We keep getting asked for a way to bring light through the wall of an ultra-high-vacuum chamber, for spectroscopy, pyrometry and plasma monitoring. I'd like us to make a fibre-optic feedthrough on a CF40 flange, about 300 a year. It bolts to a standard port: 70 mm across, six M6 or 1/4-28 bolts on a 58.7 mm circle, knife edge on 41.9 mm, copper gasket 48.15 mm outside and 2 mm thick. Each side has to be an SMA 905 plug, so that patch cables join it through the usual threaded sleeve: ferrule 3.17 mm across and 9.8 mm from shoulder to tip, 1/4-36 thread. The cables have a 200 µm core and a numerical aperture of 0.22.

Chambers run at 1.3 × 10⁻¹⁰ mbar and get baked at 250 °C. Nothing organic, greased or plated may face the vacuum, and nothing may come loose in there. Helium leak at most 1 × 10⁻¹⁰ mbar l/s, and users want to check the gasket with helium once it's bolted up. Light from 250 to 1000 nm has to pass with no more than 3 dB lost, cable joints included. People connect cables by hand with the flange bolts in, and the bolt heads stand up to 8 mm off the flange. Space is tight, so stay within 40 mm of the flange on either side, with the ends covered against dust. A snagged cable can pull with 100 N, and a 30 N sideways knock on a bare plug tip mustn't bend it.

Aim for 300 euros a unit in parts and labour, with no more than 5,000 euros of tooling up front. How it's made and who makes it is up to you.

## Design

## What the vacuum and the cables ask

The port and the plugs are fixed by their standards. My work is the path between them: it must stop gas, pass light and survive the bake.

- **Atmosphere:** 0.1 N/mm² over the 41.9 mm knife circle is 138 N on the flange. Over the stem's 9.47 mm boss it is 7 N.
- **Cable pull:** 100 N along the axis, through nut, plug and welds.
- **Knock:** 30 N sideways at a tip.
- **Bake:** steel grows about 16.7 ppm/K more than silica. I size the fibre for 250 °C, so that the bake does not pull it.

## One fibre, sealed where it is polished

| Choice | Taken | Alternative | Why the alternative loses |
|---|---|---|---|
| Light path | One unbroken fibre | Window between two fibres | Through 2 mm of silica the light spreads 0.31 mm to each side. About (0.1/0.31)² = 10% reaches the next core, a 10 dB loss. A much thinner window still needs its own gas-tight seal |
| Place of the seal | Glass at the vacuum tip | Glass in the middle of the stem | The tip would need a second inorganic joint to hold the fibre for polishing |
| Fibre between its ends | Slack | Straight | 230 K × 16.7 ppm/K × 72 GPa = 277 MPa, against 138 MPa allowed |
| Stem | Separate, welded in | Shell turned in one with the flange | The slug is 38.1 mm long instead of 12.7, three times the steel |
| Keeping the nuts on | Shell ends behind them | Spring clips | One more small part that could come loose in vacuum |

The stem is a steel shell with an identical ferrule body welded into each end. It measures 69.3 mm from tip to tip, and each tip stands 28.3 mm off its side of the flange.

Glass closes the vacuum tip. The air tip faces no vacuum, so epoxy holds the fibre there. That saves a second firing on every unit, which the cost aim favours.

## Letting the steel grow without pulling the fibre

Glass and epoxy each reach 3.4 mm back from their tip, which leaves 69.3 − 6.8 = 62.5 mm of free fibre. At 250 °C the steel outgrows it by 62.5 × 230 × 16.7 × 10⁻⁶ = 0.24 mm. I feed in 0.25 mm of slack.

Cold, that slack lies in an open spiral 1.7 mm off the axis, inside the shell's 3.7 mm bore. Its tightest radius is 65 mm: 72,000 × 0.11/65 = 122 MPa. The limit is 138 MPa, a fifth of the fibre's proof stress. The back bore of each ferrule body ends in a rounded mouth, so the fibre meets no sharp edge.

## Welds that leave no pocket in the vacuum

The boss is a 0.03 mm slip fit in the flange and is welded on the vacuum side. Welded on the air side, that long thin gap would open to the chamber and give off gas slowly. The boss stands 0.7 mm proud of the recess floor, which gives the laser a corner, and stays 0.5 mm under the flange face.

The vacuum plug is also welded from outside. There the shell narrows to the plug's own 4.6 mm, leaving a 0.45 mm wall, 0.35 mm at the chamfered seam, to fuse. The air plug's weld carries load only, so that end keeps its full diameter.

A 0.8 mm vent in the shell, on the air side, keeps the inside at air pressure. No gas is trapped, and helium can reach the back of the glass during a leak test. The vent's edge is 1.1 mm clear of the plug's spigot.

## Nuts that cannot fall off

Each nut has an inner lip with a 4.85 mm bore, trapped between the plug's 5.5 mm collar and the shell. It turns freely and slides 1.5 mm on the air side and 2.9 mm on the vacuum side, where the lip passes over the weld neck. Screwed home, it holds 2.8 mm of the sleeve's thread, four turns.

The shell reaches 12.7 mm out from the air face, so the air nut is always beyond the 8 mm bolt heads. The flange bore is 9.5 mm, so the 7.9 mm nut passes through when the finished stem goes in.

## A sealing face cut in one clamping

Recess, knife edge and bore are turned in one chucking, so they share an axis. The tip of the knife lies 0.65 mm under the face, so it bites 0.35 mm into its half of the 2 mm gasket. Two radial grooves let test helium in from the rim. They stop at the recess, outside the gasket.

## Cut from bar, because tooling must pay back on 300 units

A mould for the ferrule body alone would use up the tooling money. All the metal is therefore turned from bar, and both ends use the same ferrule body, nut and cap.

| Piece | Count | Material | Process | What it asks of the shape |
|---|---|---|---|---|
| Flange | 1 | 304 stainless | Turned; holes and grooves milled | Grooves stay clear of the seal |
| Shell | 1 | 304 stainless | Turned, reamed; vent drilled in a jig | One straight bore |
| Ferrule body | 2 | 304 stainless, cold-drawn bar | Turned, drilled; tip hole spark-eroded from behind; ferrule ground | Tip hole tapers toward the face |
| Coupling nut | 2 | 304 stainless | Turned, knurled, tapped | Run-out between thread and lip |
| Dust cap | 2 | 304 stainless | Turned, threaded, drilled | Relief behind the thread |
| Glass seal | 1 | Soda-lime glass | Loose bead melted in place | A taper to run down |
| Fibre bond | 1 | Cast epoxy, rated for 250 °C | Filled from behind, cured | Same room as the glass |
| Fibre | 1 | High-OH silica, gold jacket | Bought | Jacket is never stripped |

High-OH silica is chosen for the ultraviolet end of the range. The gold jacket bears 700 °C and is clean in vacuum. Gasket, bolts and sleeves are the user's.

## Order of assembly

1. Thread the bead and the vacuum ferrule body onto an overlength fibre. Fuse and leak test, so that a bad seal scraps only these.
2. Slide on the vacuum nut from behind, pass the fibre through the shell and weld.
3. Put the second nut on the air ferrule body, fill its tip with epoxy, thread it over the fibre and weld. The epoxy is 12 mm from the seam.
4. Feed in the slack, hold it and cure. Cleave and polish both tips.
5. Slide the stem into the flange from the vacuum side and weld.
6. Test for leaks and light loss, then fit the caps.

## Check against the brief

- **CF40 port and SMA 905 plugs:** met. The flange is 69.9 mm across with six 6.7 mm holes on 58.7 mm and its knife edge on 41.9 mm; the ferrules are 3.17 mm across and 9.8 mm long, the nuts 1/4-36.
- **1.3 × 10⁻¹⁰ mbar and the leak limit:** missed with soda-lime glass, which cannot run down its taper without overheating the fibre's jacket. The glass that replaces it is to be tested for leaks, also after repeated bakes.
- **Bake at 250 °C:** met for the fibre with the slack as drawn, 0.24 mm of growth against 0.25 mm. Fed in 0.1 mm short, it would still see only 0.09/62.5 × 72,000 = 104 MPa of the 138 MPa allowed. Too much slack bends it tighter when cold, so the tolerance for feeding it in is to be worked out before release. Glass and epoxy are to be tested; the epoxy is a grade rated for 250 °C.
- **Nothing organic, greased or plated in vacuum:** met but for one coating: a 0.015 mm ring of the fibre's gold jacket shows at the polished tip. The rest is bare steel, glass and silica. Question to the buyer before release: may this gold ring face the vacuum?
- **Nothing loose:** met. Both nuts are captive; the caps come off before use.
- **Helium check of the gasket:** met, by the two grooves.
- **250 to 1000 nm, 200 µm core, aperture 0.22:** met by the bought fibre.
- **3 dB:** to be tested. Four silica-to-air faces at 3.5% each take about 0.6 dB; the rest is left for gaps and centring.
- **Hand access:** met, 12.7 mm against 8 mm.
- **40 mm reach, ends covered:** met, 34.4 mm on each side with a cap screwed into each nut.
- **100 N pull:** met along the axis, where the ring on which a plug seats is the smallest section: 4.7 mm², so 21 MPa once fully fused. Missed sideways: at the tip, 100 N brings the clip groove to 100 × 15.1/4.67 = 323 MPa, so cables need a support. Before release, each unit must gain a separate clamp that anchors the cable to the chamber's stand, with slack left toward the air plug; which cable diameters it must grip and how it fixes to the stand are to be worked out, its hold at 100 N is to be tested, and it adds to the cost.
- **30 N knock:** met in the plug. The ferrule's root sees 30 × 9.8/2.87 = 102 MPa and the clip groove 97 MPa, against 205 MPa for annealed 304. Weld depth is to be proved on cut samples.
- **300 euros and 5,000 euros of tooling:** not costed, so both stay open. Bar stock, shared pieces and a single glass firing serve both; parts, labour and the cable clamp are still to be priced at 300 a year, and the jigs and tools against the 5,000 euros.

The firing is the weakest point. Soda-lime glass softens near 700 °C, which is also the jacket's limit and hot enough to soften cold-drawn bar, whose strength helps to squeeze the glass. To run down its taper the bead must be hotter still, beyond what the jacket bears. A sealing glass that flows far enough below 700 °C to spare both jacket and bar must take its place before release; its match to gold and steel is to be tested on samples that are fired, baked and leak tested. The model does not have these changes yet: it still has the soda-lime seal and lacks the cable clamp.

The plug's standard clip groove stays empty and only thins the neck. The stem is welded shut, so a cracked fibre means a new unit.

design.py (build123d, millimetres) builds the pieces and their assembly, and ends with product, the parts list, where each made piece names the folder of its shop programs. Its other words: bodies: what moves as one, the first standing still; joins: how the copies of a body hold; joints: a tree, each at 0 in the pose drawn; stops: copies that meet at the end of a range; order: each copy with the way it comes from, and how far; show: about six seconds of the product at work; stands: false if it is held, hung or bolted down; mounted: what a wall, door or bench holds; beside: lies by the product; part_of: the larger machine; in_place: wound, tied or threaded where it sits; yearly: how many are made in a year; spec: the ratings, loads, sizes and flows of such a product.

FILE: design.py
"""Fibre-optic vacuum feedthrough: CF40 flange, an SMA 905 plug at each end, two dust caps."""
from math import cos, pi, radians, sin, sqrt, tan

from build123d import *


# Flange: CF40 to ISO 3669
FLANGE_D, FLANGE_T, RIM_CHAMFER = 69.9, 12.7, 0.4
RIM_GROOVE_W, RIM_GROOVE_DEPTH = 0.8, 0.25
BOLTS, BOLT_CIRCLE, BOLT_HOLE, FIRST_BOLT = 6, 58.7, 6.7, 30
RECESS_D, RECESS_DEPTH = 48.3, 1.2
KNIFE_D, KNIFE_DEPTH, KNIFE_ANGLE = 41.9, 0.65, 20  # the standard's, so that it faces the port's knife edge
KNIFE_ROOT_W = 0.9  # land that the tool leaves between flank and recess wall, clear of the gasket
LEAK_GROOVE_W, LEAK_GROOVE_DEPTH = 2, 0.8  # two helium grooves from rim to recess
FLANGE_BORE = 9.5
EDGE = 0.15  # edge break
WELD_PLAY = 0.03  # slip fit of the laser-welded seats

# Shell
SHELL_D, SHELL_BORE, SHELL_CHAMFER = 6.35, 3.7, 0.4
SHELL_AIR, SHELL_VACUUM = 12.7, 25.4  # its ends, from the flange's air face
BOSS_D, BOSS_L, BOSS_FILLET = FLANGE_BORE - WELD_PLAY, 12.2, 0.2
WELD_NECK_L = 1.3
SEAT_CHAMFER = 0.1  # clears the radius at a spigot's root, so that the weld seam shuts
VENT_D, VENT_AT, VENT_TURN = 0.8, 3.8, 160

# Ferrule body: SMA 905 to IEC 61754-22; lengths run back from the tip
FERRULE_D, FERRULE_L = 3.17, 9.8
TIP_D, TIP_L = 2.3, 0.6
NECK_D, COLLAR_D, COLLAR_FRONT, COLLAR_BACK = 4.6, 5.5, 12.1, 13.3
GROOVE_D, GROOVE_AT, GROOVE_W = 3.9, 14.7, 0.4  # the plug's clip groove stays empty: the shell keeps the nut
SEAT_AT, BODY_L, SPIGOT_D = 15.6, 23, SHELL_BORE - WELD_PLAY
BACK_BORE, BACK_BORE_AT = 2.6, 11.8
BELL_D, BELL_L = 2.9, 1  # rounded mouth of the back bore, so that the slack fibre meets no edge
POCKET_D, POCKET_AT = 1.7, 1.4
TIP_BORE, TIP_THROAT = 0.27, 0.5  # the taper leads the fibre in, and glass or epoxy on to the face
DRILL_POINT = 118

# Fibre and what holds it
FIBRE_D = 0.25  # over the gold jacket, which is never stripped
FILL_AT = 3.4  # glass and epoxy reach from the tip faces to this depth
FIBRE_SLACK = 0.25  # from 20 to 250 C the stem outgrows the free fibre by 0.24
FIBRE_BOW = 1.7  # as far off the axis as the shell lets it go

# Coupling nut and dust cap: the SMA thread, 1/4-36 UNS
THREAD_D, THREAD_PITCH, THREAD_CORE = 6.35, 25.4 / 36, 5.65
NUT_D, NUT_L, NUT_THREAD_L = 7.6, 7.1, 5
KNURL_D, KNURL_TEETH, KNURL_ROWS = 7.9, 48, 10
KNURL_PITCH = 0.9  # along the axis
KNURL_FOOT, KNURL_CREST = 0.9, 0.4  # a diamond's foot and flat top, as shares of the pitch
LIP_PLAY = 0.25  # clears the neck's weld and the radius at the collar's root
LIP_BORE, LIP_T = NECK_D + LIP_PLAY, 0.8
CAP_L, CAP_THREAD_L, CAP_CHAMFER = 15.9, 2.6, 0.25
CAP_NECK_D, CAP_NECK_FROM, CAP_NECK_TO = 4.5, 3.4, 4.6
CAP_LEAD_IN = 0.45
CAP_BORE, CAP_BORE_L = 3.3, 10.5  # clears the ferrule

# Places along the stem, from the flange's air face toward the vacuum
KNIFE_Z = FLANGE_T - KNIFE_DEPTH
KNIFE_ROOT_D = RECESS_D - 2 * KNIFE_ROOT_W
KNIFE_ROOT_Z = KNIFE_Z - (KNIFE_ROOT_D - KNIFE_D) / 2 * tan(radians(KNIFE_ANGLE))
FLOOR_Z = FLANGE_T - RECESS_DEPTH
AIR_TIP, VACUUM_TIP = -SHELL_AIR - SEAT_AT, SHELL_VACUUM + SEAT_AT
NUT_AT = COLLAR_BACK + LIP_T  # from the tip to the back of a nut that bears on its collar
AIR_TRAVEL = SEAT_AT - NUT_AT
VACUUM_TRAVEL = AIR_TRAVEL + WELD_NECK_L + (LIP_BORE - NECK_D) / 2  # its lip passes over the weld neck
AIR_NUT_BACK = 0.6

AXIS_Z = FLANGE_D / 2
STANDING_CAP_AT, LYING_CAP_AT, LYING_CAP_TURN = (9, -29.5), (28.5, -33.5), 200

UP = (Align.CENTER, Align.CENTER, Align.MIN)


def point_length(d):
    """Length of the cone that a drill leaves."""
    return d / 2 / tan(radians(DRILL_POINT / 2))


def half_section(*corners):
    """Sketch to revolve about z: (diameter, z) corners, closed along the axis."""
    points = [(0, corners[0][1]), *[(d / 2, z) for d, z in corners], (0, corners[-1][1])]
    with BuildSketch(Plane.XZ) as section:
        Polygon(*dict.fromkeys(points), align=None)
    return section.sketch


def tip_room(depth):
    """(diameter, z) corners of the tapered fibre hole and the pocket behind it, from the tip back to a depth."""
    throat = point_length(POCKET_D - TIP_THROAT) - POCKET_AT
    return [(TIP_BORE, 0), (TIP_THROAT, throat), (POCKET_D, -POCKET_AT), (POCKET_D, -depth)]


def rims(piece, d):
    """The circular edges of one diameter, from low to high."""
    return piece.edges().filter_by(GeomType.CIRCLE).filter_by(lambda e: abs(2 * e.radius - d) < 1e-3).sort_by(Axis.Z)


def make_flange():
    """Air face on z = 0, sealing face up."""
    middle = FLANGE_T / 2
    with BuildPart() as flange:
        Cylinder(FLANGE_D / 2, FLANGE_T, align=UP)
        chamfer(rims(flange, FLANGE_D), RIM_CHAMFER)
        with BuildSketch(Plane.XZ):  # V groove round the rim
            Polygon((FLANGE_D / 2, middle - RIM_GROOVE_W / 2), (FLANGE_D / 2, middle + RIM_GROOVE_W / 2),
                    (FLANGE_D / 2 - RIM_GROOVE_DEPTH, middle), align=None)
        revolve(axis=Axis.Z, mode=Mode.SUBTRACT)
        revolve(half_section((KNIFE_D, FLOOR_Z), (KNIFE_D, KNIFE_Z), (KNIFE_ROOT_D, KNIFE_ROOT_Z),
                             (RECESS_D, KNIFE_ROOT_Z), (RECESS_D, FLANGE_T)), Axis.Z, mode=Mode.SUBTRACT)
        Hole(FLANGE_BORE / 2)
        chamfer(rims(flange, FLANGE_BORE)[0], EDGE)  # the vacuum edge stays sharp for the weld
        with PolarLocations(BOLT_CIRCLE / 2, BOLTS, FIRST_BOLT):
            Hole(BOLT_HOLE / 2)
        chamfer(rims(flange, BOLT_HOLE), EDGE)
        with BuildSketch(Plane.XY.offset(FLANGE_T)):  # leak-test grooves, outside the gasket only
            Rectangle(FLANGE_D, LEAK_GROOVE_W)
            Circle(RECESS_D / 2, mode=Mode.SUBTRACT)
        extrude(amount=-LEAK_GROOVE_DEPTH, mode=Mode.SUBTRACT)
    return flange.part


def make_shell():
    """The boss's air face on z = 0, vacuum end up."""
    neck = SHELL_VACUUM - WELD_NECK_L
    with BuildPart() as shell:
        revolve(half_section((SHELL_D, -SHELL_AIR), (SHELL_D, neck - (SHELL_D - NECK_D) / 2),
                             (NECK_D, neck), (NECK_D, SHELL_VACUUM)), Axis.Z)
        Cylinder(BOSS_D / 2, BOSS_L, align=UP)
        fillet(rims(shell, SHELL_D)[1], BOSS_FILLET)
        chamfer(rims(shell, SHELL_D)[0], SHELL_CHAMFER)
        chamfer(rims(shell, BOSS_D)[0], EDGE)
        Hole(SHELL_BORE / 2)
        chamfer(rims(shell, SHELL_BORE), SEAT_CHAMFER)
        with Locations(Location((0, 0, -VENT_AT), (0, 90, 0))):  # vent: the inside stays at air pressure
            Cylinder(VENT_D / 2, SHELL_D, align=UP, mode=Mode.SUBTRACT)
    return shell.part


def make_ferrule_body():
    """Tip on z = 0, spigot down."""
    with BuildPart() as body:
        revolve(half_section((TIP_D, 0), (FERRULE_D, -TIP_L), (FERRULE_D, -FERRULE_L), (NECK_D, -FERRULE_L),
                             (NECK_D, -SEAT_AT), (SPIGOT_D, -SEAT_AT), (SPIGOT_D, -BODY_L)), Axis.Z)
        chamfer(rims(body, SPIGOT_D)[0], EDGE)
        with Locations((0, 0, -COLLAR_BACK)):
            Cylinder(COLLAR_D / 2, COLLAR_BACK - COLLAR_FRONT, align=UP)
        with BuildSketch(Plane.XY.offset(-GROOVE_AT)):
            Circle(NECK_D / 2)
            Circle(GROOVE_D / 2, mode=Mode.SUBTRACT)
        extrude(amount=-GROOVE_W, mode=Mode.SUBTRACT)
        revolve(half_section((BACK_BORE, -BODY_L), (BACK_BORE, -BACK_BORE_AT),
                             (0, point_length(BACK_BORE) - BACK_BORE_AT)), Axis.Z, mode=Mode.SUBTRACT)
        revolve(half_section(*tip_room(BODY_L)), Axis.Z, mode=Mode.SUBTRACT)
        with BuildSketch(Plane.XZ):  # bell mouth
            with BuildLine():
                bell = TangentArc((BACK_BORE / 2, BELL_L - BODY_L), (BELL_D / 2, -BODY_L), tangent=(0, -1))
                Polyline(bell @ 1, (0, -BODY_L), (0, BELL_L - BODY_L), bell @ 0)
            make_face()
        revolve(axis=Axis.Z, mode=Mode.SUBTRACT)
    return body.part


def knurl_tooth():
    """One diamond of the knurl, pointing along +x, its foot just inside the nut."""
    with BuildPart() as tooth:  # its flanks are cut helical and drawn flat
        for d, share in (NUT_D - 0.02, KNURL_FOOT), (KNURL_D, KNURL_CREST):
            with BuildSketch(Plane.YZ.offset(d / 2)):
                across, along = share * pi * d / KNURL_TEETH / 2, share * KNURL_PITCH / 2
                Polygon((across, 0), (0, along), (-across, 0), (0, -along))
        loft(ruled=True)
    return tooth.part


def make_coupling_nut():
    """Lip on z = 0, mouth up."""
    tooth = knurl_tooth()
    rows = [Location((0, 0, (row + 1) * KNURL_PITCH / 2), row * 180 / KNURL_TEETH) for row in range(KNURL_ROWS)]
    with BuildPart() as nut:
        Cylinder(NUT_D / 2, NUT_L, align=UP)
        chamfer(rims(nut, NUT_D)[-1], EDGE)
        Hole(LIP_BORE / 2)
        with Locations((0, 0, NUT_L)):
            Hole(THREAD_CORE / 2, NUT_L - LIP_T)  # run-out for the tap; the collar turns in it
            Hole(THREAD_D / 2, NUT_THREAD_L)
        chamfer(rims(nut, THREAD_D)[-1], EDGE)
        with Locations(*rows), PolarLocations(0, KNURL_TEETH):
            add(tooth)
    return nut.part


def make_dust_cap():
    """Threaded mouth on z = 0, closed end up."""
    with BuildPart() as cap:
        revolve(half_section((THREAD_D, 0), (THREAD_D, CAP_THREAD_L), (CAP_NECK_D, CAP_NECK_FROM),
                             (CAP_NECK_D, CAP_NECK_TO), (THREAD_D, CAP_NECK_TO), (THREAD_D, CAP_L)), Axis.Z)
        chamfer(rims(cap, THREAD_D)[-2:], CAP_CHAMFER)
        chamfer(rims(cap, THREAD_D)[0], CAP_LEAD_IN)
        bore = half_section((CAP_BORE, 0), (CAP_BORE, CAP_BORE_L), (0, CAP_BORE_L + point_length(CAP_BORE)))
        revolve(bore, Axis.Z, mode=Mode.SUBTRACT)
    return cap.part


def make_glass_seal():
    """As fused: it beds the fibre right up to the polished face. Origin at the vacuum tip."""
    with BuildPart() as seal:
        revolve(half_section(*tip_room(FILL_AT)), Axis.Z)
        Hole(FIBRE_D / 2)
    return seal.part


def make_fibre_bond():
    """Epoxy fills the same room at the air tip."""
    return make_glass_seal()


def make_fibre():
    """Cold, air tip on z = 0: straight in both tips, and slack between them up to the full bake."""
    # The slack lies in an open spiral, R65 at its tightest: 122 MPa, under a fifth of the proof stress
    length, steps = VACUUM_TIP - AIR_TIP, 20
    span = length - 2 * FILL_AT
    twist = sqrt(8 / 3 * (2 * span * FIBRE_SLACK / FIBRE_BOW**2 - pi**2 / 2))  # the turn that takes up the slack
    spiral = []
    for share in (step / steps for step in range(steps + 1)):
        bow, turn = FIBRE_BOW * sin(pi * share) ** 2, twist * (share - 0.5)
        spiral.append((bow * sin(turn), bow * cos(turn), FILL_AT + span * share))
    with BuildPart() as fibre:
        with BuildLine():
            Line((0, 0, 0), spiral[0])
            Spline(spiral, tangents=[(0, 0, 1), (0, 0, 1)])
            Line(spiral[-1], (0, 0, length))
        with BuildSketch():
            Circle(FIBRE_D / 2)
        sweep()
    return fibre.part


if __name__ == "__main__":
    stem = Location((0, 0, AXIS_Z), (-90, 0, 0))
    vacuum_tip = stem * Location((0, 0, VACUUM_TIP))
    air_tip = stem * Location((0, 0, AIR_TIP), (180, 0, 0))
    lying = Location((*LYING_CAP_AT, THREAD_D / 2), (0, 0, LYING_CAP_TURN)) * Rotation(0, 90, 0)
    ferrule_body, coupling_nut, dust_cap = make_ferrule_body(), make_coupling_nut(), make_dust_cap()
    assembly = Compound(children=[
        stem * make_flange(),  # Flange-1
        stem * Rotation(0, 0, VENT_TURN) * make_shell(),  # Shell-1
        vacuum_tip * ferrule_body,  # Ferrule body-1
        air_tip * ferrule_body,  # Ferrule body-2
        vacuum_tip * Location((0, 0, -NUT_AT)) * coupling_nut,  # Coupling nut-1
        air_tip * Location((0, 0, -NUT_AT - AIR_NUT_BACK)) * coupling_nut,  # Coupling nut-2
        vacuum_tip * make_glass_seal(),  # Glass seal-1
        air_tip * make_fibre_bond(),  # Fibre bond-1
        stem * Location((0, 0, AIR_TIP)) * make_fibre(),  # Fibre-1
        Location(STANDING_CAP_AT) * dust_cap,  # Dust cap-1
        lying * dust_cap,  # Dust cap-2
    ])

STEEL = "stainless steel 304"
STAINLESS = {"material": STEEL, "finish": "stainless steel"}
THREAD = {"d": THREAD_D, "pitch": THREAD_PITCH}
TO_VACUUM, TO_AIR = [0, 1, 0], [0, -1, 0]

product = {
    "name": "CF40 fibre-optic feedthrough, SMA 905",
    "yearly": 300,
    "pieces": {
        "Flange": {"folder": "flange", **STAINLESS},
        "Shell": {"folder": "shell", **STAINLESS},
        "Ferrule body": {"folder": "ferrule_body", **STAINLESS},
        "Coupling nut": {"folder": "coupling_nut", **STAINLESS, "threads": [
            {"male": False, **THREAD, "from": [0, 0, NUT_L], "to": [0, 0, NUT_L - NUT_THREAD_L]}]},
        "Dust cap": {"folder": "dust_cap", **STAINLESS, "threads": [
            {"male": True, **THREAD, "from": [0, 0, 0], "to": [0, 0, CAP_THREAD_L]}]},
        "Glass seal": {"folder": "glass_seal", "material": "soda-lime glass", "finish": "clear"},
        "Fibre bond": {"folder": "fibre_bond", "material": "cast epoxy", "finish": "#a8642a plastic"},
        "Fibre": {"bought": "optical fibre, high-OH silica, step index 200/220 um, NA 0.22, gold jacket 250 um for 700 C, proof 690 MPa",
                  "material": "quartz glass", "finish": "clear", "grams": 0.007},
    },
    "bodies": {"frame": ["Flange-1"], "vacuum nut": ["Coupling nut-1"], "air nut": ["Coupling nut-2"]},
    "joins": [
        # Pulsed laser welds, all round, without filler
        ["Shell-1", "Flange-1", "weld"],
        ["Ferrule body-1", "Shell-1", "weld"],
        ["Ferrule body-2", "Shell-1", "weld"],
        ["Glass seal-1", "Ferrule body-1", "glue"],
        ["Fibre-1", "Glass seal-1", "glue"],
        # Epoxy, on the air side only
        ["Fibre bond-1", "Ferrule body-2", "glue"],
        ["Fibre-1", "Fibre bond-1", "glue"],
    ],
    # The nuts are free until they are screwed 2.8 (four turns) onto a sleeve or cap, which then bears on the shoulder
    "joints": [
        {"name": "vacuum coupling", "type": "turn-slide", "on": "frame", "moves": "vacuum nut",
         "at": [0, VACUUM_TIP - NUT_AT, AXIS_Z], "axis": TO_VACUUM, "range": [-VACUUM_TRAVEL, 0]},
        {"name": "air coupling", "type": "turn-slide", "on": "frame", "moves": "air nut",
         "at": [0, AIR_TIP + NUT_AT, AXIS_Z], "axis": TO_AIR, "range": [AIR_NUT_BACK - AIR_TRAVEL, AIR_NUT_BACK]},
    ],
    "stops": [
        {"joint": "vacuum coupling.slide", "at": 0, "between": ["Coupling nut-1", "Ferrule body-1"]},
        {"joint": "vacuum coupling.slide", "at": -VACUUM_TRAVEL, "between": ["Coupling nut-1", "Shell-1"]},
        {"joint": "air coupling.slide", "at": AIR_NUT_BACK, "between": ["Coupling nut-2", "Ferrule body-2"]},
        {"joint": "air coupling.slide", "at": AIR_NUT_BACK - AIR_TRAVEL, "between": ["Coupling nut-2", "Shell-1"]},
    ],
    "order": [
        {"put": ["Flange-1"]},
        {"group": "stem", "steps": [
            # The fibre is cut overlength and leads the loose bead into the ferrule, where it is fused
            {"put": ["Fibre-1"]},
            {"put": ["Glass seal-1"], "from": TO_VACUUM, "travel": 10},
            {"put": ["Ferrule body-1"], "from": TO_VACUUM, "travel": 25},
            {"put": ["Coupling nut-1"], "from": TO_AIR, "travel": 65},
            {"put": ["Shell-1"], "from": TO_AIR, "travel": 60},
            {"group": "air plug", "steps": [
                {"put": ["Ferrule body-2"]},
                {"put": ["Coupling nut-2"], "from": TO_VACUUM, "travel": 20},
                {"put": ["Fibre bond-1"], "in_place": "poured"}]},  # from the open back, until a bead shows at the tip
            # The plug is threaded on wet and welded; the slack is fed in at its tip and held while the epoxy cures
            {"put": ["@air plug"], "from": TO_AIR, "travel": 25}]},
        # Both tips are cleaved, polished to length, tested and shielded before the stem goes into the flange
        {"put": ["@stem"], "from": TO_VACUUM, "travel": 45},
        {"put": ["Dust cap-1", "Dust cap-2"], "from": [0, 0, 1], "travel": 10},
    ],
    "show": [
        {"move": {"air coupling.slide": AIR_NUT_BACK - AIR_TRAVEL, "vacuum coupling.slide": -VACUUM_TRAVEL}, "seconds": 1},
        {"move": {"vacuum coupling.slide": 0, "vacuum coupling.turn": 360 * VACUUM_TRAVEL / THREAD_PITCH}, "seconds": 2},
        {"move": {"air coupling.slide": AIR_NUT_BACK, "air coupling.turn": 360 * AIR_TRAVEL / THREAD_PITCH}, "seconds": 3},
    ],
    "stands": False,
    "mounted": ["Flange-1"],  # by six bolts over a copper gasket, all sold apart
    "beside": ["Dust cap-1", "Dust cap-2"],
    "part_of": "vacuum chamber",
    "spec": {
        "mates": [["Flange-1", "CF40 flange", [0, FLANGE_T, AXIS_Z], TO_VACUUM],
                  ["Ferrule body-1", "SMA 905 plug", [0, VACUUM_TIP - FERRULE_L, AXIS_Z], TO_VACUUM],
                  ["Ferrule body-2", "SMA 905 plug", [0, AIR_TIP + FERRULE_L, AXIS_Z], TO_AIR],
                  ["Coupling nut-1", "1/4-36"], ["Coupling nut-2", "1/4-36"]],
        "vacuum": ["Flange-1", "Shell-1", "Ferrule body-1", "Coupling nut-1", "Glass seal-1", "Fibre-1"],
        "mbar": 1.3e-10, "bake_c": 250, "grams": 350,
        # The atmosphere on the stem, and a cable's pull on the air plug
        "loads": [{"on": "Shell-1", "newtons": 7, "way": TO_VACUUM}, {"on": "Ferrule body-2", "newtons": 100, "way": TO_AIR}],
    },
}
